# Rotary evaporator with heating bath

**Who needs it**
- Teaching and synthesis laboratories that strip solvent from samples daily, gently, under vacuum.
- They already have a vacuum pump, cooling water and 8 mm hose.

**Business**
- 3,000 a year.
- Factory cost below €700, for a list price near €2,500.

**What it must do**
- Turn a 1,000 mL flask at any speed from 30 to 250 rpm.
- Set the flask's tilt anywhere from 10° to 40°; 30° is the usual working angle.
- Hold the flask half immersed in water at 30° tilt. Heat that water from 20 to 90 °C within 30 minutes.
- Lift the flask clear of the bath at every tilt, also during a power cut. The user's effort stays below 40 N with a litre in the glass.
- Condense on at least 1,300 cm² of cooled surface.
- Let the user add sample, or let in air, while the flask turns.

**What it must fit**
- Flasks: 131 mm across, NS 29/32 joint.
- Receivers: 1,000 mL, KS 35/20 ball joint.
- Hose connections: GL 14 thread.
- 230 V, 10 A socket, detachable standard cord.

**Limits**
- Bench space 900 mm wide and 600 mm deep; headroom 1,100 mm at the highest setting.
- At most 25 kg empty, stand and bath together.
- It must not tip with a full receiver, at any height or tilt.

**Environment and safety**
- Glass under full vacuum: 1 bar from outside.
- Water, ethanol and acetone in the vapour path must not attack what they touch.
- The outside is wiped with ethanol.
- Laboratory safety to IEC 61010-1. The bath must stay safe if it boils dry.

**Design reasoning**

**What the brief fixes**

Three things govern the layout: a 131 mm flask that must dip and rise at any tilt, a vacuum joint on a turning glass tube, and 900 × 600 mm of bench. Everything that rises weighs an estimated 73 N with coolant and a litre of solvent, or 61 N empty.

**Laying the glass along the bench**

1. *The turning axis runs left to right.* With the bath beside the column, the whole takes about 800 × 470 mm. The same length laid front to back would exceed the 600 mm depth.
2. *The condenser stands upright at 30° tilt.* In line with the tube, the same condenser would reach more than 500 mm left of the column's centre at small tilts. With the bath's 435 mm on the right, that exceeds 900 mm. The upright one leans when the tilt changes, but its drain still falls 9° at the 45° stop.
3. *Two nested coils round a 20 mm core pipe* give about 1,520 cm² in 243 mm of winding. A single coil with the same core needs about 330 mm for 1,300 cm², which uses up most of the spare headroom and raises the weight.

**Getting the flask out of the water**

4. *Stroke 150 mm.* The tilt stops are set at 0° and 45°. At 45° the lowered flask's underside would lie 56.5 mm above the bench, and the pan's rim is at 202 mm. The flask therefore needs 145.5 mm to clear.
5. *Hand lift with a gas spring.* A motor lift adds a drive and limit switches to a €700 product and stops in a power cut. A counterweight adds about 6 kg. The spring gives 50 N at the top, so the hand supplies 73 − 50 = 23 N plus friction.
6. *A sprung pawl holds the height* in 26 notches, 6 mm apart. Squeezing the lever turns it 4.2°. The tooth, 45.5 mm below the pin, draws back 3.3 mm from notches 2.5 mm deep.
7. *An adjustable end stop* clamps in the column slot. At 40° the fully lowered flask would run about 20 mm into the pan floor, so the user sets the stop higher.
8. *Carriage 230 mm long*, on acetal liners over two 16 mm rails. One liner floats 0.6 mm each way to take up the spacing scatter of two extrusions.
9. *Three-legged base in cast iron.* The legs take 43,200 mm² × 17 mm × 7.2 g/cm³ = 5.3 kg. A full plate of the same length and width takes 14.6 kg, too much of a 25 kg limit.

**Holding the tilt**

10. The head sits on a 20 mm shaft in a slit clamp with an M8 screw. The screw also passes through a notch in the shaft, which keeps the head on and ends the tilt at 0° and 45°. The load is about 3 N m; 3 N m on the knob should hold 7 to 14 N m.

**Turning a glass tube under vacuum**

11. *Bearings follow the bore.* The tube is 22 mm, the collet round it 27 mm, the hub 35 mm, so two 35 × 55 × 10 bearings fit. Their load is small: 13 N at the full flask, 232 mm ahead, puts 13 × (232 + 50) / 50 = 73 N on the front one.
12. *Collet and tube lock.* A slit acetal collet closes between two 15° cones and grips the glass without metal contact. A bead in a groove keeps the tube from sliding out. Bending at the collet's front end is 13 N × 176 mm / 673 mm³ = 3.4 MPa.
13. *Belt drive, 100 to 16 teeth.* 300 rpm needs 1,875 rpm from a 4,000 rpm brushless motor, and its 95 N mm becomes 0.59 N m. A worm drive round a hollow hub would need special gears. The head runs on 24 V from an adapter, which keeps mains out of the head. With a plain cord to the bath, the adapter would need a second socket. The box must therefore hold a two-way C13 cord and a 60 W adapter with a C14 inlet; neither is in the model yet. The heater's 1,300 W and at most 75 W for the adapter make 1,375 W / 230 V = 6.0 A, within the socket's 10 A.
14. *PTFE lip seal*, 0.6 mm thick, stretched 0.25 mm a side over the polished tube and closed by a garter spring. Any leak falls into a gutter with a 3 mm weep hole, ahead of the bearing.
15. *Stopcock with a feed tube* that runs through the vapour tube into the flask. One position feeds, one lets in air, and between them both are shut.

**Heating four litres**

16. The pan has 109 mm of depth. Four litres, with the flask in them, come within 2 mm of the flask's middle at 30°; 4.1 L reach it.
17. The heater is 1,300 W, or 5.7 A. Without losses, 4 kg × 4,186 × 70 K / 1,300 W = 15 minutes. Seven studs draw it onto a heat-conducting pad.
18. The pan is earthed, and the heater has a thermostat and a thermal fuse against boiling dry.

**How each family is made at 3,000 a year**

- Base: sand cast iron, drafted both ways from its parting, then milled and drilled.
- Column, guide, carriage, stop block: aluminium extrusions, sawn and machined. All but the stop block have screw ports in the section. The guide's rails are part of its extrusion, which saves separate ground rods.
- Carrier: gravity die cast aluminium; bearing and shaft bores machined.
- Plates, arm, lever, fork jaws: laser cut, bent where needed. No press tools.
- Shells, knobs, nuts, bath housings: injection moulded, with draft and walls mostly 2 to 3 mm.
- Hub, neck, tilt shaft, seal, collet, fork screw: turned.
- Pan: 1 mm stainless sheet, pressed, with a 25 mm floor radius.
- Glass: lathe-worked borosilicate, annealed, joints ground. The coils go in before the dome is fused on.
- Gaskets, thermal pad, bath panel: cut with steel-rule dies. Lever spring, fork spring, flask clip: wound or bent from wire.
- Bought: gas spring, motor, belt, pulleys, bearings, heater, switches, adapter, cord, feet, fasteners.

**Order of assembly**

1. Feet and guide on the base; carriage, gas spring, lever, stop block, arm, handle and tilt shaft.
2. Column lowered over them, its slot passing arm and shaft; screws from below; end-stop knob, top plate and cap.
3. Head: bearings on the hub, hub into the carrier, wave washer, neck, motor plate, motor, pulleys, belt, then shells.
4. Head onto the shaft, then the clamp screw through the notch.
5. Hub wheel, collet, lock, vapour tube, seal, condenser, elbow, hose caps, receiver with its fork.
6. Bath: studs, pad, heater and sensor on the pan; jacket; cover with boards and control pod.
7. Flask, then the stopcock with its feed tube.

**Check against the brief**

| Target | Verdict |
|---|---|
| 30 to 250 rpm | Laid out for up to 300; low-speed smoothness to be tested |
| Tilt 10° to 40° | Met from about 13° to 45°; below that only while the receiver hangs plumb, so the handle must be moved |
| Half immersed at 30° | Met with 4.1 L |
| 90 °C in 30 min | To be tested; 15 min without losses |
| Flask clears bath | Met: 21 mm at 40°, more at smaller tilts; 4.5 mm at the 45° stop |
| Effort below 40 N | To be tested; estimate up to 35 N |
| 1,300 cm² | Met: about 1,520 |
| Feed and vent while turning | Met by the stopcock |
| Joints, flasks, hose, cord | Joints, flasks and hose met; for the cord, the two-way cord and adapter must be added, to share one socket at 6.0 A |
| 900 × 600 × 1,100 mm | Met: about 800 × 470 × 980 |
| 25 kg | To be weighed |
| No tipping | Met by calculation: glass and a litre tip with about 2 N m at the level stop; the base alone resists with 7 N m |
| 1 bar on glass | To be proof tested; plain jacket wall 0.1 MPa × 40 / 2.5 = 1.6 MPa |
| Solvents | Glass, PTFE and FEP suit; PP barbs and silicone gaskets at the feed and vacuum necks to be tested |
| Ethanol wiping | To be tested on the moulded housings |
| IEC 61010-1, boil-dry | Not met while the head can drop or the receiver can strike the handle; the rest, with boil-dry, to be tested |
| €700 | Not costed; hand lift, extruded rails, laser-cut plates and stock bearings serve it |

**Trade-offs I accept**

- Below about 17° the lowered flask does not reach 4 L of water.
- Polycarbonate panels, ABS knobs and cap, and the PC-ABS control pod should not be wiped with acetone.

**What must change before release**

- Only friction holds the tilt, so one hand must support the condenser before the knob is loosened. Hands forget, so a spring-loaded brake on the tilt shaft must hold the 3 N m load with the knob slack; its drag is still to be worked out, and tilting will take more force.
- The receiver must hang plumb while tilting. Held in line with the condenser, it would meet the handle at about 13°. The ball joint may stick under vacuum, so the handle must be moved out of the receiver's path.

The model below has neither change yet, and can't be released without both.

design.py (build123d, millimetres) builds the pieces and their assembly, and ends with product, the parts list, where each made piece names the folder of its shop programs. Its other words: bodies: what moves as one, the first standing still; joins: how the copies of a body hold; joints: a tree, each at 0 in the pose drawn; stops: copies that meet at the end of a range; couples: gears, screws, belts and cables; springs: their two ends; order: each copy with the way it comes from, and how far; show: about six seconds of the product at work; bends: pressed aside as the other moves; carries: the load of its use; yearly: how many are made in a year; spec: the ratings, loads, sizes and flows of such a product; harnesses: wires and cables with their ends, holds and runs, cut to length; fills: oil, gas, sand, potting or vacuum in a vessel, not drawn. Part 1 of 3:

FILE: design.py
"""Rotary evaporator: stand with hand lift, tilting drive head, upright glassware and a 4 L heating bath."""
from functools import cache
from math import acos, atan2, cos, degrees, hypot, radians, sin, sqrt, tan

from build123d import *


# ---- Stand (product frame; the column's front face is y = 0)
FOOT_D, FOOT_H = 20, 10
BASE_PARTING, BASE_TOP, PLINTH_TOP, COLUMN_TOP, CAP_TOP = 18, 27, 41, 514, 530
LEG_HALF, LEG_FRONT, BAR_FRONT, BAR_BACK, LEG_LEFT = 34, -199, -14, 48, -222
LEG_RIGHT = 170  # right leg, behind the bath
STAND_FEET = [(0, -178), (-198, 14), (150, 17), (0, 82)]
COLUMN_HALF, COLUMN_BACK_HALF, COLUMN_DEPTH, COLUMN_WALL = 52, 45, 100, 3
SLOT_HALF, LIP = 13, 10
COLUMN_PORTS, PORT_THREAD = [(-42, 10), (42, 10), (-35, 90), (35, 90)], 18  # screw ports
BASE_SEAT = 21  # where the screws under the base bear
CAP_WALL, CAP_PEGS, PEG_D, GROMMET_HOLE = 2.2, [(-30, 66), (30, 66), (0, 14)], 8.1, 11  # the cap's pegs stick in grommets
PLATE_T = 4  # plates inside the column
RAIL_X, RAIL_Y, RAIL_D, LINER_D, RIB_Y = 26, 42, 16, 20, 30  # guide
RAILS = [(-RAIL_X, RAIL_Y), (RAIL_X, RAIL_Y)]
LINER_FLOAT = 0.6  # the left liner shifts so far each way to suit the rails' spacing
STROKE, NOTCH_PITCH, NOTCH_H, NOTCH_DEPTH, TOOTH_Z = 150, 6, 3.2, 2.5, 100.5  # the pawl's rack
RACK_Z = TOOTH_Z + 2 - NOTCH_H / 2
CARRIAGE_Z, CARRIAGE_TOP, NOSE_HALF, NOSE_DEPTH = 124, 354, 12, 28  # carriage
CARRIAGE_PORTS = [(-RAIL_X, 58), (RAIL_X, 58)]
STRUT_Y, STRUT_FOOT, STRUT_BODY, STRUT_ROD, BUFFER_H = 68, 55, 225, 220, 6  # gas spring
WELL_Z, DRAINS = 29, [(-17, STRUT_Y), (17, STRUT_Y)]  # a well in the plinth lets spills out
ARM_T, LEVER_T, ARM_SLOT, ARM_SLOT_TOP = 6, 5, 6.1, 222
ARM_SCREWS = [(12, 166), (12, 212)]  # (y, z)
LEVER_PIN, RELEASE, LEVER_STOP = (16, 146), 4.2, (-150, 120)  # release lever
SPRING_Y, SPRING_Z, SPRING_FITTED, SPRING_D, SPRING_WIRE = -33, 141, 16, 11, 1.3  # the lever's spring
HANDLE_HALF, HANDLE_WALL, HANDLE_SCREWS, HANDLE_SEAT = 14, 2.2, [(-11, 165), (-83, 142), (-150, 127)], 5.2
HANDLE_SIDE = [(-1, 176), (-56, 174, 14), (-72, 161, 14), (-172, 139, 6), (-167, 95, 6), (-114, 121, 60), (-65, 135, 40), (-20, 131, 20), (-1, 123)]
STOP_KNOB_Z, STOP_PAD_T = 58, 4

# ---- Head (x along the turning axis toward the flask, y to the rear; round pieces have z along that axis)
AXIS_Y, PIVOT_Z, TILT, TILT_MAX = -145, 323.5, 30, 45
PIVOT_U, PIVOT_W, SHAFT_D, SPIGOT_D, SHAFT_END = -17, 11, 20, 16, 52  # tilt shaft
CLAMP_OFFSET, CLAMP_V, JAW = 12, 73, 15
CLAMP_U = PIVOT_U + CLAMP_OFFSET
SHELL_R, SHELL_HALF, SHELL_BACK, SHELL_TOP, SHELL_WALL = 53, 58, 142, 51, 2.8
SHELL_LEFT, SHELL_RIGHT, BLISTER_V, BLISTER_R, BLISTER_H = -60, 61, 107, 120, 3
FRONT_SCREWS, REAR_SCREWS, TOWER = [(-33, -45), (35, -45)], [(-43, 127), (43, 127)], 20
PANEL_L, PANEL_ARC, PANEL_R, PANEL_T, PANEL_ANGLE = 81, 47, 52, 0.8, 45
DIAL_U, DIAL_D, DIAL_H, DIAL_SWEEP, POT_SEAT, POT_FACE = -12, 29, 11, 270, 49, 51.3
KNURL_BORE = 5.8  # both knobs go on knurled 6 mm shafts of 18 teeth
TICKS, TICK_R = 11, (16, 18.5)
ROCKER_AT, ROCKER_CUTOUT, JACK_AT = (-43, 46), (12.9, 19.2), (44, 105)  # the 5.5 x 2.1 socket for 24 V is underneath
KNOB_D, KNOB_Z, KNOB_H, KNOB_SEAT = 40, 61, 52, 96
CARRIER_LEFT, CARRIER_RIGHT, CARRIER_R, BOSS_R, BOSS_END = -44, 30, 34, 15, 132  # carrier
RIB_R, RIB_ANGLES, NECK_SCREW_Z = 34, (60, 180, 300), -37
BEARING_BORE, BEARING_D, BEARING_W, BEARING_Z = 35, 55, 10, (-30, 20)  # ball bearings 6907
BEARING_SEAT, SEAT_LEAD_IN, PRELOAD_H = BEARING_D + 0.02, 0.5, 1.5  # H7: the outer rings slide in, and a wave spring preloads them
SPIGOT_R = BEARING_SEAT / 2 - 0.03
HUB_END, HUB_BORE, HUB_THROAT, HUB_FLATS, BEARING_FIT = 78, 27.2, 24, 32.4, 0.01  # hub, with k5 seats
COLLET_Z, COLLET_END, COLLET_D, COLLET_TIP, COLLET_ANGLE, COLLET_SLIT, COLLET_GRIP = 20, 81, 27, 24.4, 15, 2, 0.02  # grips the vapour tube
COLLET_WAIST, COLLET_LAND, BEAD_H, BEAD_W = 26, 63, 0.4, 3  # its slim rear end springs a bead into the tube's groove
MOTOR_AT, MOTOR_D, MOTOR_L, MOTOR_HOLES, MOTOR_PLATE_T = (27, 70), 40, 70, 14, 3  # motor and belt
PULLEY_R, PINION_R, PULLEY_Z, BELT_W, PULLEY_SCREW_Z = 31.6, 4.8, 36.8, 9, 50.8  # 100 and 16 teeth of 2 mm
FLANGE_X, FLANGE_SCREWS = 44, [(17, -4), (17, 20)]
TAB_FROM, TAB_TO, TAB_END, TAB_BEND = -14, 30, 9, FLANGE_X - 2 * MOTOR_PLATE_T
SPEED_BOARD, SPEED_BOARD_AT, BOARD_T = (68, 36), (-1, 109, -42), 1.6  # speed control
SPEED_HOLES = [(-30, -14), (-30, 14), (30, -14), (30, 14)]
NECK_D, NECK_THREAD, NECK_END, NECK_RELIEF, SEAL_SEAT, SEAL_T, FLANGE_R, FLANGE_T = 70, 76, -75.5, -68, -69.5, 1.5, 30, 6  # condenser flange and seal
LIP_L, LIP_WALL, LIP_GRIP, GARTER_CORD = 7, 0.6, 0.25, 2  # the seal's lip and its spring
GUTTER_Z, GUTTER_W, GUTTER_R, WEEP_D, WEEP_AT = -50, 6, 26, 3, (46, 0)  # what passes the seal drips out ahead of the bearing
RING_D, RING_CORD, NUT_LEFT, NUT_RIGHT = 54, 5, -87, -66
HAND_Z, HAND_SEAT, HAND_END, HAND_R, HAND_NOTCH = 63, 66, 72, 38, 150
LOCK_Z, LOCK_SKIRT, LOCK_END, LOCK_R, LOCK_THREAD, LOCK_PITCH = 67, 72.8, 82, 26, 32, 1.5
PUSH_Z, PUSH_L, PUSH_R, PUSH_THREAD, PUSH_PITCH = 84, 22, 24, 32, 3
CLIP_Z, CLIP_WIRE, CLIP_EYE, CLIP_LEG, CLIP_OPEN, CLIP_SHUT, CLIP_TURN = 90, 2, 1.98, 35.4, 80, 48.5, 48
CLIP_HALF, CLIP_IN, CLIP_BEND = PUSH_R + 4.5, 20.6, 3

# ---- Glass (the condenser's origin is where its axis meets the turning axis)
NS29, NS29_L, NS19, NS19_L = 29.2, 32, 18.8, 38  # ground joints NS 29/32 and NS 19/38, taper 1:10
BALL_R, GL, GL_PITCH, GL_L = 17.5, 14, 2.5, 12  # ball joint KS 35/20; hose threads GL 14
TUBE_D, TUBE_END, CONE_Z, FLASK_Z, FLASK_R, GLASS = 22, -125, 114, 257, 65.5, 2.2
SWELL_Z, COLLAR_Z = 85, 92  # the vapour tube swells to its threaded collar
CONDENSER_U, JACKET_R, JACKET_WALL, SEAM_Z, MOUTH_Z, BALL_Z, RECEIVER_Z = -165, 40, 2.5, 276, 371, -104, -236  # the dome is fused on at SEAM_Z once the coil is in
COIL_D, COIL_WALL, COIL_R, INNER_R, COIL_PITCH, COIL_TURNS, COIL_Z, COIL_LEAD = 8, 1, 28, 18, 13.5, 18, 26, 18
CORE_D, CORE_TOP, OUTLET_Z, PORT_END, PORT_ANGLE = 20, 270, 285, 58, 83
PORT_SEAL = JACKET_R - JACKET_WALL - 0.5  # the coolant's tails end at the wall and are fused through it from outside
STAY_TURNS, STAY_ANGLES = (2, 17), (0, 120, 240)  # dents in the jacket, fused to the coil
DRAIN_D, DRAIN_Z, DRAIN_L, DRAIN_SLOPE, THROAT_R = 16, -79, 63, 24, 16
COCK_MOUTH, FEED_Z, VENT_Z, FEED_END, VENT_END, FEED_TUBE_D, FEED_BORE = 117, 94, 107, 37, 17, 7, 5
FEED_GRIP, DRIP_D, DRIP_T, DRIP_Z = 12, 14, 4, -30  # the feed tube's seat and its drip ring
ELBOW_Z, ELBOW_R, ELBOW_BEND, ELBOW_NECK, ELBOW_TURN = 33, 13, 105, 16, 66
CLIP_LOW, CLIP_HIGH, CLIP_RING = -9.4, 8.4, 3.6  # the red clip, about the socket's mouth
GASKET_BORE, GASKET_D, GASKET_T, GASKET_SET, BARB_D, BARB_FLANGE = 6, 13, 2, 1.6, 12, 2  # the 12.3 crests of the GL 14 cap pass the barb and keep the soft gasket
BARB_L, BARB_BORE = 28, (2.6, 2.3)
FORK_T, FORK_SLOT, FORK_PIVOT, FORK_TAIL, FORK_EARS, FORK_NECK = 2, 14, -40, -58, (-11.5, 13.7), 7.4
FORK_SEAT, FORK_SWING = 16, 21  # the cup's seat in the lower jaw, and the stem's room in the upper
JACK_SCREW_AT, JACK_THREAD, JACK_PITCH, JACK_TURNS = (-53, 0), 2.5, 0.45, 7  # locks the fork shut
CUP_R = BALL_R + 3
FORK_TOP, FORK_BOTTOM = sqrt(BALL_R**2 - FORK_SLOT**2), -sqrt(CUP_R**2 - FORK_SEAT**2)
FORK_HALF = (FORK_TOP - FORK_BOTTOM) / 2
EAR_W, EAR_DROP = 14, FORK_HALF + 6
TORSION_WIRE, TORSION_R, TORSION_PITCH, TORSION_LEG, TORSION_OPEN, TORSION_TURNS = 2, 4, 2.2, 17.4, 24, 6

# ---- Bath (origin on the bench under its middle)
BATH_AT, BATH_TURN = (259, AXIS_Y, 0), 2
PAN_T, PAN_FLOOR, PAN_TOP, PAN_R, PAN_FLOOR_R, RIM_R, RIM_DROP = 1, 92, 202, 138, 132, 164, 6.5
RIM_GASKET = (303, 318, 6)  # bore, outside and thickness of the foam
BATH_WALL, COVER_Z, COVER_R, SHELF_Z, SKIRT_R, SKIRT_TOP = 3, 17, 144, 65, 154.5, 197
EAR_Z, EAR_TOP, EAR_R, EAR_HALF, EAR_SWEEP = 155, 167, 176, 90, 25
POD_AT, POD_TILT, POD_W, POD_H, POD_WALL, POD_BACK, POD_NOTCH = (0, -187, 78.5), 25, 148, 91, 2.5, 141, 76.7
POD_DEPTH, POD_FALL, POD_GAP, TAPE_W, TAPE_T = 110, 5, 2.1, 9, 3  # the pod's top sheds water outward, and foam tape shuts the gap round it
WINDOW_AT, WINDOW, ENCODER_AT, BATH_KNOB_D, BATH_KNOB_H = (-18, 9), (47, 20), (44, -16), 34, 13
DISPLAY_BOARD, DISPLAY_BOARD_Z, DISPLAY_HOLES = (124, 62), -12.6, [(-56, -25), (-56, 25), (58, -25), (56, 25), (22, -25)]
SIDE_SWITCH_AT, POD_SCREWS, POD_SCREW_DEPTH = (21, -28), (-50, 50), 42
SIDE_CUTOUT, FOIL, FOIL_T = (19.2, 6.8), (138, 82), 0.5
TONGUE_HALF = 66  # the cover's floor runs on under the pod
STUD_R, STUD_ANGLES, HEATER_R, HEATER_T, SPACER_L = 62, range(30, 360, 60), 85, 10, 50  # heater and its fixing
STUD_FLANGE, STUD_HOLE, HEAT_PAD_T, HEAT_PAD_SET = 1, 6, 0.5, 0.4  # seven studs squeeze a heat-conducting pad between heater and pan
EARTH_AT, SENSOR_AT, BATH_FOOT_R = (35, 90), (-90, -35), 112  # underside
INLET_Y, INLET_W, INLET_Z = 138, 28, 33  # mains inlet at the rear
POWER_BOARD, POWER_BOARD_AT, POWER_HOLES = (100, 52), (0, -92, 26), [(-46, -22), (-46, 22), (46, -22), (46, 22)]  # supply and relay
VENT_W, VENT_L, VENT_X, VENT_ROWS, VENT_ANGLES = 3, 46, -88, range(-30, 31, 10), range(112, 161, 4)  # air comes in through the floor and leaves at the rear left
TIE_MOUNTS, TIE_MOUNT_H = [(92, 50), (92, -50), (63, -103)], 4.5  # wiring

# ---- Frames
FROM_BELOW, ALONG_U, ALONG_V = Rot(180, 0, 0), Rot(0, 90, 0), Rot(-90, 0, 0)
HEAD = Location((0, AXIS_Y, PIVOT_Z), (0, TILT, 0)) * Pos(-PIVOT_U, 0, -PIVOT_W)
AXIS = HEAD * Rot(0, 90, 0)
BARREL = Pos(0, 0, -1)  # the barrel's axis lies just past the parting, for draft
PANEL = BARREL * Rot(PANEL_ANGLE, 0, 0)
DIAL = Pos(DIAL_U, 0, 0) * PANEL
CONDENSER = Pos((HEAD * Pos(CONDENSER_U, 0, 0)).position)
UPHILL = Rot(0, TILT - 90, 0)  # z runs from the condenser's origin toward the stopcock
DOWNHILL = Rot(0, TILT + 90, 0)
ELBOW = CONDENSER * Pos(0, 0, MOUTH_Z) * Rot(0, 0, ELBOW_TURN)
ELBOW_END = Pos(ELBOW_R, 0, ELBOW_Z) * Rot(0, ELBOW_BEND, 0) * Pos(-ELBOW_R, 0, 0)
FEED, VENT = UPHILL * Pos(0, 0, FEED_Z) * Rot(0, -90, 0), UPHILL * Pos(0, 0, VENT_Z) * Rot(0, 90, 0)
INLET, OUTLET = (Pos(0, 0, z) * Rot(0, 0, PORT_ANGLE) * Rot(0, 90, 0) for z in (COIL_Z, OUTLET_Z))
HOSES = [CONDENSER * INLET * Pos(0, 0, PORT_END), CONDENSER * OUTLET * Pos(0, 0, PORT_END), ELBOW * ELBOW_END * Pos(0, 0, ELBOW_NECK), CONDENSER * FEED * Pos(0, 0, FEED_END)]
FORK = CONDENSER * Pos(0, 0, BALL_Z + FORK_TOP - FORK_HALF)
JACK = FORK * FROM_BELOW * Pos(JACK_SCREW_AT)
CLIP = AXIS * Pos(0, 0, CLIP_Z) * Rot(0, 0, -CLIP_TURN)
BATH = Location(BATH_AT, (0, 0, BATH_TURN))
POD = Location(POD_AT, (90 - POD_TILT, 0, 0))  # z out of the pod's face
POD_FIXINGS = [POD * Rot(-1, 0, 0) * Location((x, -POD_H / 2, -POD_SCREW_DEPTH), (90, 0, 0)) for x in POD_SCREWS]


def polar(r, angle):
    return r * cos(radians(angle)), r * sin(radians(angle))


def taper(height, angle):
    return height * tan(radians(angle))


def outline(points, plane=Plane.XY):
    """A face from corners (x, y), rounded corners (x, y, r) and arcs (x, y, via x, via y)."""
    with BuildSketch(plane) as face:
        with BuildLine():
            for a, b in zip(points[-1:] + points, points):
                ThreePointArc(a[:2], b[2:], b[:2]) if len(b) == 4 else Line(a[:2], b[:2])
        make_face()
        for x, y, r in (p for p in points if len(p) == 3):
            fillet(face.vertices().sort_by_distance((x, y, 0))[0], r)
    return face.sketch


def mirrored(half):
    """A whole outline from its half at x > 0."""
    return half + [(-p[0], *p[1:]) for p in reversed(half)]


def turned(profile, place=Location()):
    """The (r, z) profile revolved about z."""
    with BuildPart() as part:
        revolve(outline(profile, Plane.XZ), Axis.Z)
    return part.part.moved(place)


def solid(profile, place=Location()):
    """The same, closed to the axis at both ends."""
    ends = [(0, p[1]) for p in (profile[-1], profile[0]) if p[0] > 0]
    return turned(profile + ends, place)


def rod(d, z0, z1, place=Location(), draft=0):
    """A cylinder, or a cone that narrows from z0 to z1."""
    return solid([(d / 2, z0), (d / 2 - taper(abs(z1 - z0), draft), z1)], place)


def ring(bore, d, z0, z1):
    return turned([(bore / 2, z0), (d / 2, z0), (d / 2, z1), (bore / 2, z1)])


def slab(face, low, high, draft=0, plane=Plane.XY):
    """A flat face extruded from low to high along the plane's normal."""
    with BuildPart() as part:
        with BuildSketch(plane.offset(low)):
            add(face)
        extrude(amount=high - low, taper=draft)
    return part.part


def oblong(w, h, r=0, at=(0, 0)):
    corners = [(at[0] + i * w / 2, at[1] + j * h / 2) for i, j in ((-1, -1), (1, -1), (1, 1), (-1, 1))]
    return outline([(*c, r) if r else c for c in corners])


def hexagon(flats):
    return outline([polar(flats / sqrt(3), 60 * k) for k in range(6)])


def built(plus, minus=()):
    with BuildPart() as part:
        for body in plus:
            add(body)
        for body in minus:
            add(body, mode=Mode.SUBTRACT)
    return part.part


# ================================================================ Stand
def column_plan(inset=0):
    return outline(mirrored([(COLUMN_HALF - inset, inset, 8 - inset), (COLUMN_BACK_HALF - inset, COLUMN_DEPTH - inset, 8 - inset)]))


@cache
def base_casting(stock=0):
    plan = outline([(-LEG_HALF, LEG_FRONT, 9), (LEG_HALF, LEG_FRONT, 9), (LEG_HALF, BAR_FRONT, 5), (LEG_RIGHT, BAR_FRONT, 9), (LEG_RIGHT, BAR_BACK, 9),
                    (57, BAR_BACK, 8), (52, 106, 12), (-52, 106, 12), (-57, BAR_BACK, 8), (LEG_LEFT, BAR_BACK, 9), (LEG_LEFT, BAR_FRONT, 9), (-LEG_HALF, BAR_FRONT, 5)])
    with BuildPart() as base:
        add(slab(plan, BASE_PARTING, BASE_TOP, 3))
        add(slab(plan, BASE_PARTING, FOOT_H, 18))
        fillet(base.edges().group_by(Axis.Z)[-1], 1.5)
        add(slab(column_plan(-0.6), BASE_TOP, PLINTH_TOP + stock, 2))
        fillet([e for e in base.edges() if abs(e.center().Z - BASE_TOP) < 0.01 and abs(e.center().X) < COLUMN_HALF + 1 and -1 < e.center().Y < COLUMN_DEPTH + 1], 2)
        add(slab(oblong(52, 22, 6, (0, STRUT_Y)), WELL_Z, PLINTH_TOP + 3, -8), mode=Mode.SUBTRACT)
        fillet(base.faces().filter_by_position(Axis.Z, WELL_Z - 0.01, WELL_Z + 0.01).edges(), 2.5)
    return base.part


def make_base():
    with BuildPart() as base:
        add(base_casting())
        with Locations(Plane.XY.offset(FOOT_H).location * FROM_BELOW), Locations(*[(x, -y) for x, y in COLUMN_PORTS + RAILS]):
            CounterBoreHole(3.3, 6, BASE_SEAT - FOOT_H)
        for p, d in (((0, STRUT_Y), 6), *[(p, 6.6) for p in DRAINS]):
            add(rod(d, FOOT_H, WELL_Z, Pos(p)), mode=Mode.SUBTRACT)
    return base.part


def column_section():
    room = [(SLOT_HALF, -1), (SLOT_HALF, LIP, 1), (SLOT_HALF + 3, LIP, 1), (SLOT_HALF + 3, COLUMN_WALL, 1), (36, COLUMN_WALL, 1), (36, 16, 5), (48, 16, 1),
            (43, 84, 1), (29, 84, 5), (29, COLUMN_DEPTH - COLUMN_WALL, 1)]
    with BuildSketch() as section:
        add(column_plan())
        add(outline(mirrored(room)), mode=Mode.SUBTRACT)
        fillet([v for v in section.vertices() if abs(v.Y) < 0.01 and abs(v.X) < SLOT_HALF + 1], 1)
        with Locations(*COLUMN_PORTS):
            Circle(2.5, mode=Mode.SUBTRACT)
    return section.sketch


def tapped_length(section, z0, z1, ports, d):
    """A sawn profile with its screw ports tapped at both ends."""
    return built([slab(section, z0, z1)], [rod(d, z, z + way * PORT_THREAD, Pos(p)) for p in ports for z, way in ((z0, 1), (z1, -1))])


def make_column():
    return tapped_length(column_section(), PLINTH_TOP, COLUMN_TOP, COLUMN_PORTS, 6)


def guide_section():
    with BuildSketch() as section:
        with Locations(*RAILS):
            Circle(RAIL_D / 2)
        add(outline(mirrored([(4, RIB_Y, 0.5), (4, RAIL_Y - 2.5, 1), (RAIL_X, RAIL_Y - 2.5), (RAIL_X, RAIL_Y + 2.5)])))
        with Locations(*RAILS):
            Circle(2.5, mode=Mode.SUBTRACT)
    return section.sketch


NOTCHES = STROKE // NOTCH_PITCH + 1


def make_guide():
    with BuildPart() as guide:
        add(tapped_length(guide_section(), PLINTH_TOP, COLUMN_TOP, RAILS, 6))
        with Locations(*[(0, RIB_Y, RACK_Z + k * NOTCH_PITCH) for k in range(NOTCHES)]):
            Box(12, 2 * NOTCH_DEPTH, NOTCH_H, mode=Mode.SUBTRACT)
    return guide.part


def top_plate_face():
    with BuildSketch() as face:
        add(column_plan(COLUMN_WALL))
        with Locations(*COLUMN_PORTS, *RAILS):
            Circle(3.3, mode=Mode.SUBTRACT)
        with Locations(*CAP_PEGS):
            Circle(GROMMET_HOLE / 2, mode=Mode.SUBTRACT)
    return face.sketch


def make_top_plate():
    return slab(top_plate_face(), 0, PLATE_T)


def cap_body(inset):
    with BuildPart() as body:
        add(slab(column_plan(inset), -1 if inset else 0, CAP_TOP - COLUMN_TOP - inset, 1.5))
        fillet(body.edges().group_by(Axis.Z)[-1], max(2 - inset, 0.8))
    return body.part


def make_cap():
    height = CAP_TOP - COLUMN_TOP
    with BuildPart() as cap:
        add(cap_body(0))
        add(slab(oblong(2 * SLOT_HALF, 26, 0.8, (0, 12.6)), 0, height + 0.4, 1.5))  # tab over the slot
        add(cap_body(CAP_WALL), mode=Mode.SUBTRACT)
        for peg in CAP_PEGS:
            add(turned([(2.7, 0.5), (PEG_D / 2 - 0.5, 0.5), (PEG_D / 2, 1.4), (PEG_D / 2 + 0.12, height - 2), (2.5, height - 2)], Pos(peg)))
    return cap.part


def carriage_section():
    with BuildSketch() as section:
        add(outline(mirrored([(NOSE_HALF, 0, 1), (NOSE_HALF, 22, 2), (RAIL_X + 8, 22, 3), (RAIL_X + 8, 34), (18, 34), (14, NOSE_DEPTH, 2)])))
        with Locations(*RAILS):
            Circle(LINER_D / 2 + 4.5)
        with Locations(*CARRIAGE_PORTS):
            Circle(5.5)
            Circle(2.1, mode=Mode.SUBTRACT)
        with Locations(RAILS[0]):
            SlotCenterToCenter(2 * LINER_FLOAT, LINER_D, mode=Mode.SUBTRACT)
        with Locations(RAILS[1]):
            Circle(LINER_D / 2, mode=Mode.SUBTRACT)
        add(oblong(2 * RAIL_X, 12, at=(0, RAIL_Y)), mode=Mode.SUBTRACT)
    return section.sketch


def across(y, z, x=0):
    """A frame whose z points to +x."""
    return Location((x, y, z), (0, 90, 0))


def make_carriage():
    with BuildPart() as carriage:
        add(tapped_length(carriage_section(), CARRIAGE_Z, CARRIAGE_TOP, CARRIAGE_PORTS, 5))
        add(slab(outline(mirrored([(ARM_SLOT / 2, CARRIAGE_Z - 1), (ARM_SLOT / 2, ARM_SLOT_TOP + 4, ARM_SLOT / 2 - 0.01)])), -NOSE_DEPTH - 1, 1, plane=Plane.XZ), mode=Mode.SUBTRACT)
        add(rod(6, -NOSE_HALF, NOSE_HALF, across(*LEVER_PIN)), mode=Mode.SUBTRACT)
        for y, z in ARM_SCREWS:
            add(solid([(2.75, -NOSE_HALF), (2.75, NOSE_HALF - 2.85), (5.6, NOSE_HALF)], across(y, z)), mode=Mode.SUBTRACT)
        add(rod(SPIGOT_D, -NOSE_DEPTH, 0, Location((0, 0, PIVOT_Z), (90, 0, 0))), mode=Mode.SUBTRACT)
        add(rod(6.6, PIVOT_Z, CARRIAGE_TOP, Pos(0, NOSE_DEPTH / 2)), mode=Mode.SUBTRACT)
    return carriage.part


def liner_section():
    with BuildSketch() as section:
        Circle(LINER_D / 2 - 0.02)
        add(oblong(LINER_D / 2, 11.8, at=(-6, 0)))  # lips key it in the carriage
        Circle(RAIL_D / 2 + 0.15, mode=Mode.SUBTRACT)
        add(oblong(2 * LINER_D, 7, at=(-LINER_D, 0)), mode=Mode.SUBTRACT)
    return section.sketch


def make_liner():
    return slab(liner_section(), 0, CARRIAGE_TOP - CARRIAGE_Z)


def end_plate_face():
    """Shuts the liners in; the upper one takes the gas spring."""
    with BuildSketch() as face:
        add(outline(mirrored([(34, RAIL_Y + RAIL_D / 2 + 0.6, 2), (34, 65, 4), (10, 77, 6)])))
        with Locations(*CARRIAGE_PORTS):
            Circle(2.75, mode=Mode.SUBTRACT)
        with Locations((0, STRUT_Y)):
            Circle(3.5, mode=Mode.SUBTRACT)
    return face.sketch


def make_end_plate():
    return slab(end_plate_face(), 0, PLATE_T)


def spring_peg(z, way):
    return [(SPRING_Y - 2.5 * way, z), (SPRING_Y - 2.5 * way, z - 4 * way, 1), (SPRING_Y + 2.5 * way, z - 4 * way, 1), (SPRING_Y + 2.5 * way, z)]


def arm_face():
    seat = SPRING_Z + SPRING_FITTED
    return outline([(24, ARM_SLOT_TOP - 2, 3), (0, ARM_SLOT_TOP - 2, 3), (0, 171.5, 3), (-53, 170, 10), (-71, 157, 10), (-160, 134, 4), (-160, LEVER_STOP[1], 3), (-142, LEVER_STOP[1], 3),
                    (-83, 135, 10), (-62, 143, 6), (-47, seat, 3), *spring_peg(seat, 1), (24, seat, 3)])


def make_arm():
    holes = [rod(d, -ARM_T, ARM_T, across(*p)) for d, places in ((5, ARM_SCREWS), (3.1, HANDLE_SCREWS)) for p in places]
    return built([slab(arm_face(), -ARM_T / 2, ARM_T / 2, plane=Plane.YZ)], holes)


def lever_face():
    heel, tip = ((Vector(LEVER_STOP[0] + k, LEVER_STOP[1]) - Vector(LEVER_PIN)).rotate(Axis.Z, RELEASE) + Vector(LEVER_PIN) for k in (12, 0))
    y, z = LEVER_PIN
    tooth = [(RIB_Y - 3, TOOTH_Z - 1.8), (RIB_Y + NOTCH_DEPTH, TOOTH_Z), (RIB_Y + NOTCH_DEPTH, TOOTH_Z + 1.8), (RIB_Y - 3, TOOTH_Z + 1.8)]
    return outline([*tooth, (RIB_Y - 3, z - 10, 8), (y + 8, z), (y - 8, z, y, z + 8), (y - 8, SPRING_Z, 3), *spring_peg(SPRING_Z, -1), (-46, SPRING_Z, 6), (-83, 124, 20), (heel.X, heel.Y), (tip.X, tip.Y),
                    (tip.X + 2, 97, 3), (-85, 112, 30), (-50, 128, 30), (y + 4, 128, 6), (y + 5, TOOTH_Z - 1.8, 2)])


def make_lever():
    """Squeezed toward the handle, it draws its pawl out of the guide's rack."""
    return built([slab(lever_face(), -LEVER_T / 2, LEVER_T / 2, plane=Plane.YZ)], [rod(6.1, -ARM_T, ARM_T, across(*LEVER_PIN))])


def handle_body(inset):
    """The right half; z is the product's x."""
    with BuildSketch() as side:
        add(outline(HANDLE_SIDE))
        if inset:
            offset(amount=-inset, kind=Kind.INTERSECTION)
    with BuildPart() as body:
        add(slab(side.sketch, 0, HANDLE_HALF - inset, 2))
        rim = body.edges().group_by(Axis.Z)[-1]
        fillet([e for e in rim if e.center().X < -4 - inset], 4.5 - inset)
    return body.part


def handle_gap():
    """Room for the arm and the lever."""
    return slab(outline([(3, 173), (-6, 173), (-30, 150), (-155, 112), (-155, 80), (3, 80)]), -1, ARM_T / 2 + 0.4, 3)


def handle_shell(holes):
    with BuildPart() as shell:
        add(handle_body(0))
        add(handle_body(HANDLE_WALL), mode=Mode.SUBTRACT)
        add(handle_gap(), mode=Mode.SUBTRACT)
        for p in HANDLE_SCREWS:
            add(rod(9.4 if holes else 6.4, HANDLE_HALF - 2, ARM_T / 2, Pos(p), 1))
        for hole in holes or [rod(2.4, ARM_T / 2, HANDLE_HALF - 2, Pos(p), 0.5) for p in HANDLE_SCREWS]:
            add(hole, mode=Mode.SUBTRACT)
    return shell.part


def screw_well(seat, top, d=6.2, hole=3.2, under=3):
    """Counterbore from the seat out to top, with its clearance hole."""
    return solid([(hole / 2, seat - under), (hole / 2, seat), (d / 2, seat), (d / 2 + taper(top - seat, 0.6), top)])


def handle_wells():
    return [screw_well(HANDLE_SEAT, HANDLE_HALF + 1, under=HANDLE_SEAT - ARM_T / 2).moved(Pos(p)) for p in HANDLE_SCREWS]


def make_handle_right():
    return handle_shell(handle_wells())


def make_handle_left():
    return handle_shell([]).mirror(Plane.XY)


def stop_section():
    return outline(mirrored([(SLOT_HALF - 0.3, 0.5, 0.5), (SLOT_HALF - 0.3, LIP, 0.4), (20, LIP, 0.5), (20, LIP + 5, 1)]))


def make_stop_block():
    return built([slab(stop_section(), PLINTH_TOP, CARRIAGE_Z)], [rod(6, -20, 0, Location((0, 0, STOP_KNOB_Z), (90, 0, 0)))])


def stop_pad_face():
    with BuildSketch() as face:
        RectangleRounded(34, 24, 3)
        Circle(3.3, mode=Mode.SUBTRACT)
    return face.sketch


def make_stop_pad():
    return slab(stop_pad_face(), 0, STOP_PAD_T)


# The notch in the shaft passes the clamp screw, which keeps the head on and ends its tilt.
SHAFT_L = -AXIS_Y - SHAFT_END
SHAFT_PROFILE = [(SPIGOT_D / 2 - 0.8, -26), (SPIGOT_D / 2 - 0.01, -25.2), (SPIGOT_D / 2 - 0.01, 0), (SHAFT_D / 2 - 0.02, 0), (SHAFT_D / 2 - 0.02, SHAFT_L - 1), (SHAFT_D / 2 - 1, SHAFT_L)]
NOTCH_FLAT = SHAFT_D / 2 * cos(acos((CLAMP_OFFSET - 4) / (SHAFT_D / 2 - 0.02)) + radians(TILT_MAX / 2))
NOTCH_Z, NOTCH_W = -AXIS_Y - CLAMP_V, 8.6


def make_shaft():
    notch = slab(oblong(10, 30, at=(NOTCH_FLAT + 5, 0)), NOTCH_Z - NOTCH_W / 2, NOTCH_Z + NOTCH_W / 2).rotate(Axis.Z, -TILT_MAX / 2)
    return built([solid(SHAFT_PROFILE)], [notch, rod(6, -10, 10, Location((0, 0, -NOSE_DEPTH / 2), (90, 0, 0)))])


# ================================================================ Head
@cache
def head_body(inset, upper):
    """The outside of a shell that lies above the parting, or the same taken in by inset."""
    r, right, left = SHELL_R - inset, SHELL_RIGHT - inset, SHELL_LEFT + inset
    with BuildPart() as rear:
        add(slab(oblong(2 * (SHELL_HALF - inset), SHELL_BACK - inset - 2, 4.5 - inset, (0, (SHELL_BACK - inset) / 2 + 1)), -2, SHELL_TOP - inset, 1.5))
        fillet(rear.edges().group_by(Axis.Z)[-1], 3.4 - inset)
    with BuildPart() as body:
        add(solid([(41 - inset / 3, left - 0.3), (r, left + 4 - inset / 3, 5 - inset), (r, right - 8 + inset / 2, 7 - inset), (39.5 - inset / 3, right + 0.3)], BARREL * ALONG_U))
        add(slab(oblong(right - left, 3 * r, at=((left + right) / 2, 0)), -2, 60, 1), mode=Mode.INTERSECT)
        add(rear.part)
        add(solid(ball_arc(BLISTER_R - inset, SHELL_HALF + BLISTER_H - BLISTER_R, 15.2, 0.0), Pos(0, BLISTER_V, -2) * ALONG_U))
        if upper:
            back = SHELL_BACK - 5 - inset
            with BuildPart(mode=Mode.PRIVATE) as hump:
                add(solid([(99 - inset, 40), (110 - inset, back - 2, 4 - inset), (0, back + 3)], Pos(-5, 0, -50) * ALONG_V))
                split(bisect_by=Plane.XY.offset(SHELL_TOP - inset - 2))
            add(hump.part)
            add(solid([(21 - inset / 2, SHELL_TOP - inset - 1), (14.5 - inset / 2, 55 - inset, 6), (12.5 - inset, 59.5 - inset)], Pos(CLAMP_U, CLAMP_V)))
        split(bisect_by=Plane.XY.offset(-0.5 if inset else 0))
    return body.part


def head_openings():
    return [rod(NECK_D + 0.4, SHELL_LEFT - 2, SHELL_LEFT + 8, Pos(0, 0, -0.01) * ALONG_U), rod(BEARING_BORE + 5, SHELL_RIGHT - 8, SHELL_RIGHT + 2, Pos(0, 0, -0.01) * ALONG_U)]


def shaft_notch():
    r = SHAFT_D / 2 + 0.6
    return slab(outline([(r + 0.6, -1), (r, PIVOT_W), (-r, PIVOT_W, 0, PIVOT_W + r), (-r - 0.6, -1)]), -SHELL_BACK - 2, 8 - SHELL_BACK, plane=Plane.XZ).moved(Pos(PIVOT_U, 0, 0))


def panel_recess():
    chord = 2 * PANEL_R * sin(PANEL_ARC / PANEL_R / 2)
    floor = sqrt(PANEL_R**2 - chord**2 / 4) - 1
    with BuildPart() as recess:
        for z, grow in ((floor - 0.6, 0), (floor + 8.4, 9)):
            with BuildSketch(Plane.XY.offset(z)):
                RectangleRounded(PANEL_L + 1 + grow / 6, chord - 1.5 + 2.3 * grow, 3)
        loft()
        add(rod(2 * PANEL_R, -60, 60, ALONG_U), mode=Mode.SUBTRACT)
    return recess.part.moved(PANEL)


def upper_shell_moulding():
    with BuildPart() as inside:
        add(slab(oblong(20, 26), POT_SEAT, POT_SEAT + 2.5).moved(DIAL))
        for x, y in FRONT_SCREWS:
            add(slab(oblong(7.4, 14, 3.6, (x, y - 3.3)), 0, 40, -0.7))
        for p in REAR_SCREWS:
            add(rod(8.4, SHELL_TOP + 9, TOWER, Pos(p), 0.8))
        add(head_body(SHELL_WALL - 1, True), mode=Mode.INTERSECT)
    with BuildPart() as shell:
        add(head_body(0, True))
        add(head_body(SHELL_WALL, True), mode=Mode.SUBTRACT)
        add(inside.part)
        split(bisect_by=Plane.XY)
        pilots = [rod(2.9, 0, 20, Pos(p), 0.5) for p in FRONT_SCREWS] + [rod(3, TOWER, SHELL_TOP - 3.5, Pos(p), 0.5) for p in REAR_SCREWS]
        for cut in (*head_openings(), shaft_notch(), panel_recess(), *pilots, rod(15, 50, 62, Pos(CLAMP_U, CLAMP_V)),
                    slab(oblong(17, 20), POT_FACE, POT_FACE + 2, -8).moved(DIAL), slab(oblong(*ROCKER_CUTOUT, at=ROCKER_AT), 40, 55)):
            add(cut, mode=Mode.SUBTRACT)
    return shell.part


def make_upper_shell():
    return built([upper_shell_moulding()], [rod(7.2, POT_SEAT - 2, POT_FACE + 2, DIAL)])


def lower_wells():
    """As they lie before the shell is turned over: z points down."""
    wells = [(p, 2.8, 7, 3.8) for p in FRONT_SCREWS] + [(p, 2.8 - TOWER, 7, 3.8) for p in REAR_SCREWS] + [(p, FLANGE_X + 2.5, 7, 3.4) for p in FLANGE_SCREWS]
    return [screw_well(seat, SHELL_R + 2, d, hole, 2.8).moved(Pos(p)) for p, seat, d, hole in wells]


def make_lower_shell():
    board = [(SPEED_BOARD_AT[0] + x, SPEED_BOARD_AT[1] + y) for x, y in SPEED_HOLES]
    with BuildPart() as inside:
        for x, y in FRONT_SCREWS:
            add(slab(oblong(11, 18, 5.4, (x, y - 3.5)), 0, 45, -0.7))
        for p in FLANGE_SCREWS:
            add(rod(11.6, SHELL_R, FLANGE_X, Pos(p), 1))
        for p in board:
            add(rod(6.4, SHELL_TOP, -SPEED_BOARD_AT[2], Pos(p), 1))
        add(head_body(SHELL_WALL - 1, False), mode=Mode.INTERSECT)
    with BuildPart() as shell:
        add(head_body(0, False))
        add(head_body(SHELL_WALL, False), mode=Mode.SUBTRACT)
        add(inside.part)
        split(bisect_by=Plane.XY)
        for p in REAR_SCREWS:
            add(rod(12, SHELL_TOP - 1.5, -TOWER, Pos(p), 0.6))
        for cut in (*head_openings(), *lower_wells(), rod(8.1, 40, 55, Pos(JACK_AT)), rod(WEEP_D, 45, 55, Pos(WEEP_AT), -1),
                    *[rod(2.4, -SPEED_BOARD_AT[2], SHELL_TOP - 2, Pos(p), 0.5) for p in board]):
            add(cut, mode=Mode.SUBTRACT)
    return shell.part.mirror(Plane.XY)


def panel_flat():
    with BuildSketch() as flat:
        RectangleRounded(PANEL_L, PANEL_ARC, 3)
        with Locations((DIAL_U, 0)):
            Circle(10, mode=Mode.SUBTRACT)
    return flat.sketch


def panel_ticks():
    """Both ends of each tick round the dial, in the flat."""
    return [[(DIAL_U + x, y) for x, y in (polar(r, 225 - DIAL_SWEEP * k / (TICKS - 1)) for r in TICK_R)] for k in range(TICKS)]


def make_panel():
    shrink = sin(PANEL_ARC / 2 / (PANEL_R + PANEL_T / 2)) * (PANEL_R + PANEL_T / 2) / (PANEL_ARC / 2)
    with BuildPart() as panel:
        add(ring(2 * PANEL_R, 2 * (PANEL_R + PANEL_T), -60, 60).moved(Rot(90, 0, 0) * ALONG_U * Rot(0, 0, 90)))
        add(slab(oblong(PANEL_L, PANEL_ARC * shrink, 3), 30, 60), mode=Mode.INTERSECT)
        add(rod(20, 30, 60, Pos(DIAL_U, 0)), mode=Mode.SUBTRACT)
        for (x0, y0), (x1, y1) in panel_ticks():
            bend = Rot(-degrees((y0 + y1) / 2 / (PANEL_R + PANEL_T / 2)), 0, 0)
            with Locations(bend * Location(((x0 + x1) / 2, 0, PANEL_R + PANEL_T), (0, 0, degrees(atan2(y1 - y0, x1 - x0))))):
                Box(TICK_R[1] - TICK_R[0], 0.3, 0.6, mode=Mode.SUBTRACT)
    return panel.part


def control_knob(d, height, boss, pointer):
    with BuildPart() as knob:
        add(turned([(d / 2 - 2, 0), (d / 2, 0), (d / 2 - 0.8, height, 1.2), (0, height), (0, height - 2), (d / 2 - 2.6, height - 2, 0.8)]))
        add(rod(9.4, height - 1.5, boss, draft=1))
        add(rod(KNURL_BORE, boss, height - 2), mode=Mode.SUBTRACT)
        if pointer:
            add(slab(oblong(d / 2, 0.8, at=(-d / 4 - 1, 0)), height - 0.4, height + 1), mode=Mode.SUBTRACT)
    return knob.part


def make_dial():
    return control_knob(DIAL_D, DIAL_H, 2.5, True)


def make_bath_knob():
    return control_knob(BATH_KNOB_D, BATH_KNOB_H, 4.5, False)


def fluted(d, count, depth, width, z0, z1, draft):
    """A drafted cylinder with flat-bottomed flutes."""
    with BuildPart() as flute:
        for z, grow in ((z0 - 0.01, 0), (z1 + 0.01, taper(abs(z1 - z0), draft))):
            with BuildSketch(Plane.XY.offset(z)):
                r = d / 2 - grow
                Polygon((r - depth, -width / 2 - grow / 2), (r + 1, -width / 2 - grow / 2 - 0.6), (r + 1, width / 2 + grow / 2 + 0.6), (r - depth, width / 2 + grow / 2), align=None)
        loft()
    return built([rod(d, z0, z1, draft=draft)], [flute.part.rotate(Axis.Z, 360 * (k + 0.5) / count) for k in range(count)])


def make_clamp_knob():
    seat = KNOB_SEAT - KNOB_Z
    room = turned([(10.2, seat - 3), (10.6, KNOB_H - 3.5, 1), (KNOB_D / 2 - 5, KNOB_H - 3.5, 1), (KNOB_D / 2 - 4, -1), (0, -1), (0, seat - 3)])
    with BuildPart() as knob:
        add(fluted(KNOB_D, 10, 1.2, 5, 0, KNOB_H, 1.2))
        add(solid([(KNOB_D, 0), (KNOB_D / 2 + 2, KNOB_H - 5), (KNOB_D / 2 - 4, KNOB_H - 0.5), (0, KNOB_H)]), mode=Mode.INTERSECT)
        for cut in (room, slab(hexagon(12.9), seat, KNOB_H + 1, -0.6), rod(8.4, 0, seat)):  # takes an M8 hexagon head
            add(cut, mode=Mode.SUBTRACT)
    return knob.part


SLEEVE_L = KNOB_SEAT - 3 - PIVOT_W - JAW


def make_clamp_sleeve():
    return ring(9, 14, 0, SLEEVE_L)


PIVOT = Pos(-PIVOT_W, 0, PIVOT_U) * ALONG_V  # in the carrier; z runs to the rear
CLAMP = Pos(-PIVOT_W, CLAMP_V, CLAMP_U) * Rot(0, -90, 0)  # z runs up to the knob
EAR_END, BORE_END, SLIT_FROM, SLIT_FLOOR, SLIT_W = CLAMP_U + 10, 48, 50, PIVOT_U + 9, 3
RELIEF_V, RELIEF_FLOOR = SLIT_FROM + SLIT_W / 2, PIVOT_U + 1  # a cross slit frees the clamp's jaws from the barrel


def boss_core():
    return rod(16, BOSS_END, 10, PIVOT, 1)


@cache
def carrier_casting(stock=0):
    """Drafted both ways from the plane of the tilt shaft."""
    with BuildSketch() as section:
        Circle(CARRIER_R + 1)
        with PolarLocations(RIB_R, len(RIB_ANGLES), RIB_ANGLES[0]):
            Circle(6.5)
        fillet([v for v in section.vertices() if abs(hypot(v.X, v.Y) - CARRIER_R - 1) < 0.01 and abs(v.Y) > 0.01], 3)
    with BuildPart() as casting:
        for end in (CARRIER_LEFT - stock, CARRIER_RIGHT + stock):
            with BuildPart() as barrel:
                add(slab(section.sketch, PIVOT_U, end))
                draft(barrel.faces().sort_by(Axis.Z)[1:-1], Plane((0, 0, PIVOT_U), z_dir=(0, 0, end)), 2)
        add(rod(2 * BOSS_R, 20, BOSS_END, PIVOT))
        add(slab(oblong(2 * JAW + 4, 24, 4, (-PIVOT_W, CLAMP_V)), PIVOT_U, EAR_END, 2))
        for end in (CARRIER_LEFT - stock, CARRIER_RIGHT + stock):
            add(rod(BEARING_D - 7, PIVOT_U, end, draft=-2), mode=Mode.SUBTRACT)
        add(boss_core(), mode=Mode.SUBTRACT)
    return casting.part


def make_carrier():
    with BuildPart() as carrier:
        add(carrier_casting())
        add(solid([(BEARING_SEAT / 2, CARRIER_LEFT), (BEARING_SEAT / 2, CARRIER_RIGHT - SEAT_LEAD_IN), (BEARING_SEAT / 2 + SEAT_LEAD_IN, CARRIER_RIGHT)]), mode=Mode.SUBTRACT)
        add(rod(SHAFT_D, BORE_END, BOSS_END, PIVOT), mode=Mode.SUBTRACT)
        add(slab(oblong(SLIT_W, 100, SLIT_W / 2 - 0.01, (-PIVOT_W, SLIT_FROM + 50)), SLIT_FLOOR, EAR_END + 1), mode=Mode.SUBTRACT)
        add(slab(oblong(2 * BOSS_R + 2, SLIT_W, at=(-PIVOT_W, RELIEF_V)), RELIEF_FLOOR, EAR_END), mode=Mode.SUBTRACT)
        add(solid([(4, -JAW - 3), (4, 0), (4.5, 0), (4.5, JAW), (8, JAW), (8, JAW + 3)], CLAMP), mode=Mode.SUBTRACT)
        for angle in RIB_ANGLES:
            add(rod(4, CARRIER_RIGHT - 10, CARRIER_RIGHT, Pos(polar(RIB_R - 1, angle))), mode=Mode.SUBTRACT)
            add(rod(5, 20, 45, Rot(0, 0, angle) * Pos(0, 0, NECK_SCREW_Z) * ALONG_U), mode=Mode.SUBTRACT)
    return carrier.part


NECK_RIGHT, GUTTER = BEARING_Z[0] - PRELOAD_H, (GUTTER_Z - GUTTER_W / 2, GUTTER_Z + GUTTER_W / 2)
NECK_OUTSIDE = [(NECK_THREAD / 2 - 1.5, NECK_END), (NECK_THREAD / 2, NECK_END + 1.5), (NECK_THREAD / 2, NECK_RELIEF), (36.5, NECK_RELIEF), (36.5, -64.5), (43, -64.5), (43, SHELL_LEFT - 0.5), (NECK_D / 2, SHELL_LEFT - 0.5),
                (NECK_D / 2, CARRIER_LEFT), (SPIGOT_R, CARRIER_LEFT), (SPIGOT_R, NECK_SCREW_Z - 3), (26.5, NECK_SCREW_Z - 3), (26.5, NECK_SCREW_Z + 3),
                (SPIGOT_R, NECK_SCREW_Z + 3), (SPIGOT_R, NECK_RIGHT - 0.5), (BEARING_D / 2 - 0.5, NECK_RIGHT)]
NECK_INSIDE = [(24, NECK_RIGHT), (24, SEAL_SEAT), (FLANGE_R + 0.3, SEAL_SEAT), (FLANGE_R + 0.3, NECK_END)]


def make_neck():
    return built([turned(NECK_OUTSIDE + NECK_INSIDE)], [rod(2 * GUTTER_R, *GUTTER), rod(WEEP_D, 0, NECK_D, Pos(0, 0, GUTTER_Z) * ALONG_U)])


def collet_cone(r, front=False):
    """The point at radius r of the cone that closes one end of the collet."""
    run = (r - COLLET_TIP / 2) / tan(radians(COLLET_ANGLE))
    return r, COLLET_END - run if front else COLLET_Z + run


HUB_LEFT, HUB_THREAD, HUB_R, SEAT_R = BEARING_Z[0] - 2, HAND_SEAT + 3, BEARING_BORE / 2, (BEARING_BORE + BEARING_FIT) / 2
HUB_OUTSIDE = [(HUB_R - 0.6, HUB_LEFT), (SEAT_R, HUB_LEFT + 0.6), (SEAT_R, BEARING_Z[0] + BEARING_W), (20, BEARING_Z[0] + BEARING_W), (20, BEARING_Z[1]), (SEAT_R, BEARING_Z[1]),
               (SEAT_R, HAND_SEAT - 0.5), (HUB_R - 0.3, HAND_SEAT), (LOCK_THREAD / 2 - 1.1, HAND_SEAT), (LOCK_THREAD / 2 - 1.1, HUB_THREAD), (LOCK_THREAD / 2, HUB_THREAD),
               (LOCK_THREAD / 2, HUB_END - 1.1), (LOCK_THREAD / 2 - 1.1, HUB_END)]
HUB_INSIDE = [(HUB_BORE / 2 + 0.5, HUB_END), (HUB_BORE / 2, HUB_END - 1.2), collet_cone(HUB_BORE / 2), collet_cone(HUB_THROAT / 2), (HUB_THROAT / 2, HUB_LEFT)]


def hub_flats():
    return [slab(oblong(2.5, 15, at=(way * (HUB_FLATS + 2.5) / 2, 0)), HAND_Z, HAND_SEAT) for way in (1, -1)]


def make_hub():
    return built([turned(HUB_OUTSIDE + HUB_INSIDE)], hub_flats())


COLLET_OUTSIDE = [collet_cone(COLLET_TIP / 2, True), collet_cone(COLLET_D / 2, True), (COLLET_D / 2, COLLET_LAND), (COLLET_WAIST / 2, COLLET_LAND - 1), collet_cone(COLLET_WAIST / 2), collet_cone(COLLET_TIP / 2)]
COLLET_INSIDE = [(TUBE_D / 2 + 0.5, COLLET_END), (TUBE_D / 2 - COLLET_GRIP, COLLET_END - 1.2), (TUBE_D / 2 - COLLET_GRIP, COLLET_Z + BEAD_W + 0.7),
                 (TUBE_D / 2 - BEAD_H, COLLET_Z + BEAD_W), (TUBE_D / 2 - BEAD_H, COLLET_Z)]


def make_collet():
    return built([turned(COLLET_OUTSIDE + COLLET_INSIDE[::-1])], [slab(oblong(COLLET_D, COLLET_SLIT, at=(COLLET_D / 2, 0)), COLLET_Z, COLLET_END)])


def make_hub_wheel():
    """Keyed on the hub's flats: one hand holds it while the other turns the tube lock or the push-off nut."""
    bore, under = SEAT_R - 0.04, HAND_END - 2.5
    with BuildPart() as wheel:
        add(turned([(bore, HAND_Z), (22.1, HAND_Z), (22.3, under, 0.8), (HAND_R - 3.7, under, 1), (HAND_R - 3.5, HAND_Z), (HAND_R - 1, HAND_Z), (HAND_R - 1.2, HAND_END, 1),
                    (19.9, HAND_END), (19.7, HAND_SEAT), (bore, HAND_SEAT)]))
        add(hub_flats())
        with PolarLocations(HAND_R - 1.6, 45):  # knurl
            add(rod(2.2, HAND_Z, HAND_END - 1.2, draft=1.2))
        add(slab(oblong(6, 12, at=(HAND_R, 0)), HAND_END - 1.5, HAND_END + 1, -3).rotate(Axis.Z, HAND_NOTCH), mode=Mode.SUBTRACT)
    return wheel.part


def make_tube_lock():
    """Its cone drives the collet into the hub's cone, and both close it on the tube."""
    on_cone, ceiling = lambda z: (COLLET_TIP / 2 + taper(COLLET_END - z, COLLET_ANGLE), z), LOCK_END - 3
    with BuildPart() as lock:
        add(fluted(2 * LOCK_R, 8, 0.8, 8, LOCK_SKIRT, LOCK_END, 1.5))
        add(rod(2 * LOCK_R - 6, LOCK_SKIRT, ceiling, draft=1.5), mode=Mode.SUBTRACT)
        add(rod(LOCK_THREAD + 6, ceiling, LOCK_Z, draft=1))
        add(solid([(LOCK_THREAD / 2, LOCK_Z), (LOCK_THREAD / 2, ceiling), on_cone(ceiling), on_cone(LOCK_END)]), mode=Mode.SUBTRACT)
    return lock.part

def clip_eye(way):
    return rod(CLIP_EYE, way * 20, way * 50, Pos(0, 0, CLIP_Z) * ALONG_U)


def make_push_nut():
    with BuildPart() as nut:
        add(fluted(2 * PUSH_R + 2, 6, 1.4, 9, PUSH_Z, PUSH_Z + PUSH_L, 1))
        add(rod(PUSH_THREAD, PUSH_Z, PUSH_Z + PUSH_L), mode=Mode.SUBTRACT)
        add(turned([(19.2, PUSH_Z + 3), (20.8, PUSH_Z + 3), (21.1, PUSH_Z + PUSH_L), (18.9, PUSH_Z + PUSH_L)]), mode=Mode.SUBTRACT)
        for way in (1, -1):
            add(clip_eye(way), mode=Mode.SUBTRACT)
    return nut.part


def make_clip():
    """A bail whose bar springs 0.4 over the flask's rim and snaps in behind it."""
    with BuildPart() as clip:
        with BuildLine() as path:
            FilletPolyline((CLIP_IN, 0), (CLIP_HALF, 0), (CLIP_HALF, CLIP_LEG), (-CLIP_HALF, CLIP_LEG), (-CLIP_HALF, 0), (-CLIP_IN, 0), radius=CLIP_BEND)
        with BuildSketch(Plane(path.line @ 0, z_dir=path.line % 0)):
            Circle(CLIP_WIRE / 2)
        sweep()
    return clip.part


SEAL_FACE = SEAL_SEAT - SEAL_T
RING_Z = SEAL_FACE - FLANGE_T - RING_CORD / 2


def make_condenser_nut():
    """Its cone presses the spring ring into the corner behind the glass flange."""
    on_cone = lambda r: (r, RING_Z + r - (RING_D + RING_CORD) / 2 - RING_CORD / sqrt(2))
    inside = [(NECK_THREAD / 2, NUT_RIGHT), (NECK_THREAD / 2, -82), (35, -82), (34.6, on_cone(33)[1]), on_cone(33), on_cone(FLANGE_R + 0.6), (FLANGE_R + 0.7, NUT_LEFT + 1.5)]
    with BuildPart() as nut:
        add(turned(inside + [(41.4, NUT_LEFT + 1.5, 1.5), (41.8, NUT_RIGHT)]))
        for k in range(8):
            with BuildSketch(Plane.XY.offset(NUT_RIGHT)):
                with Locations(Rot(0, 0, 45 * k) * Pos(42, 0)):
                    RectangleRounded(5, 4, 1)
            extrude(amount=NUT_LEFT + 3 - NUT_RIGHT, taper=1.2)
    return nut.part


LIP_END, LIP_R, LIP_ROOT = SEAL_SEAT + LIP_L, TUBE_D / 2 - LIP_GRIP, TUBE_D / 2 + 0.3
SEAL_GROOVE = (LIP_END - 3.35, LIP_END - 1.2)
SEAL_OUTSIDE = [(LIP_ROOT + LIP_WALL, LIP_END), (LIP_ROOT + LIP_WALL, SEAL_GROOVE[1]), (LIP_R + LIP_WALL, SEAL_GROOVE[1]), (LIP_R + LIP_WALL, SEAL_GROOVE[0]),
                (LIP_ROOT + LIP_WALL, SEAL_GROOVE[0]), (LIP_ROOT + LIP_WALL, SEAL_SEAT), (FLANGE_R, SEAL_SEAT), (FLANGE_R, SEAL_FACE)]
SEAL_INSIDE = [(LIP_ROOT, LIP_END), (LIP_R, SEAL_GROOVE[1]), (LIP_R, SEAL_GROOVE[0]), (LIP_ROOT, SEAL_SEAT + 2), (LIP_ROOT, SEAL_FACE)]


def make_seal():
    """Its flange seals the condenser. The thin lip is stretched over the turning tube, and air pressure and a garter spring keep it shut as it warms and wears."""
    return turned(SEAL_OUTSIDE + SEAL_INSIDE[::-1])
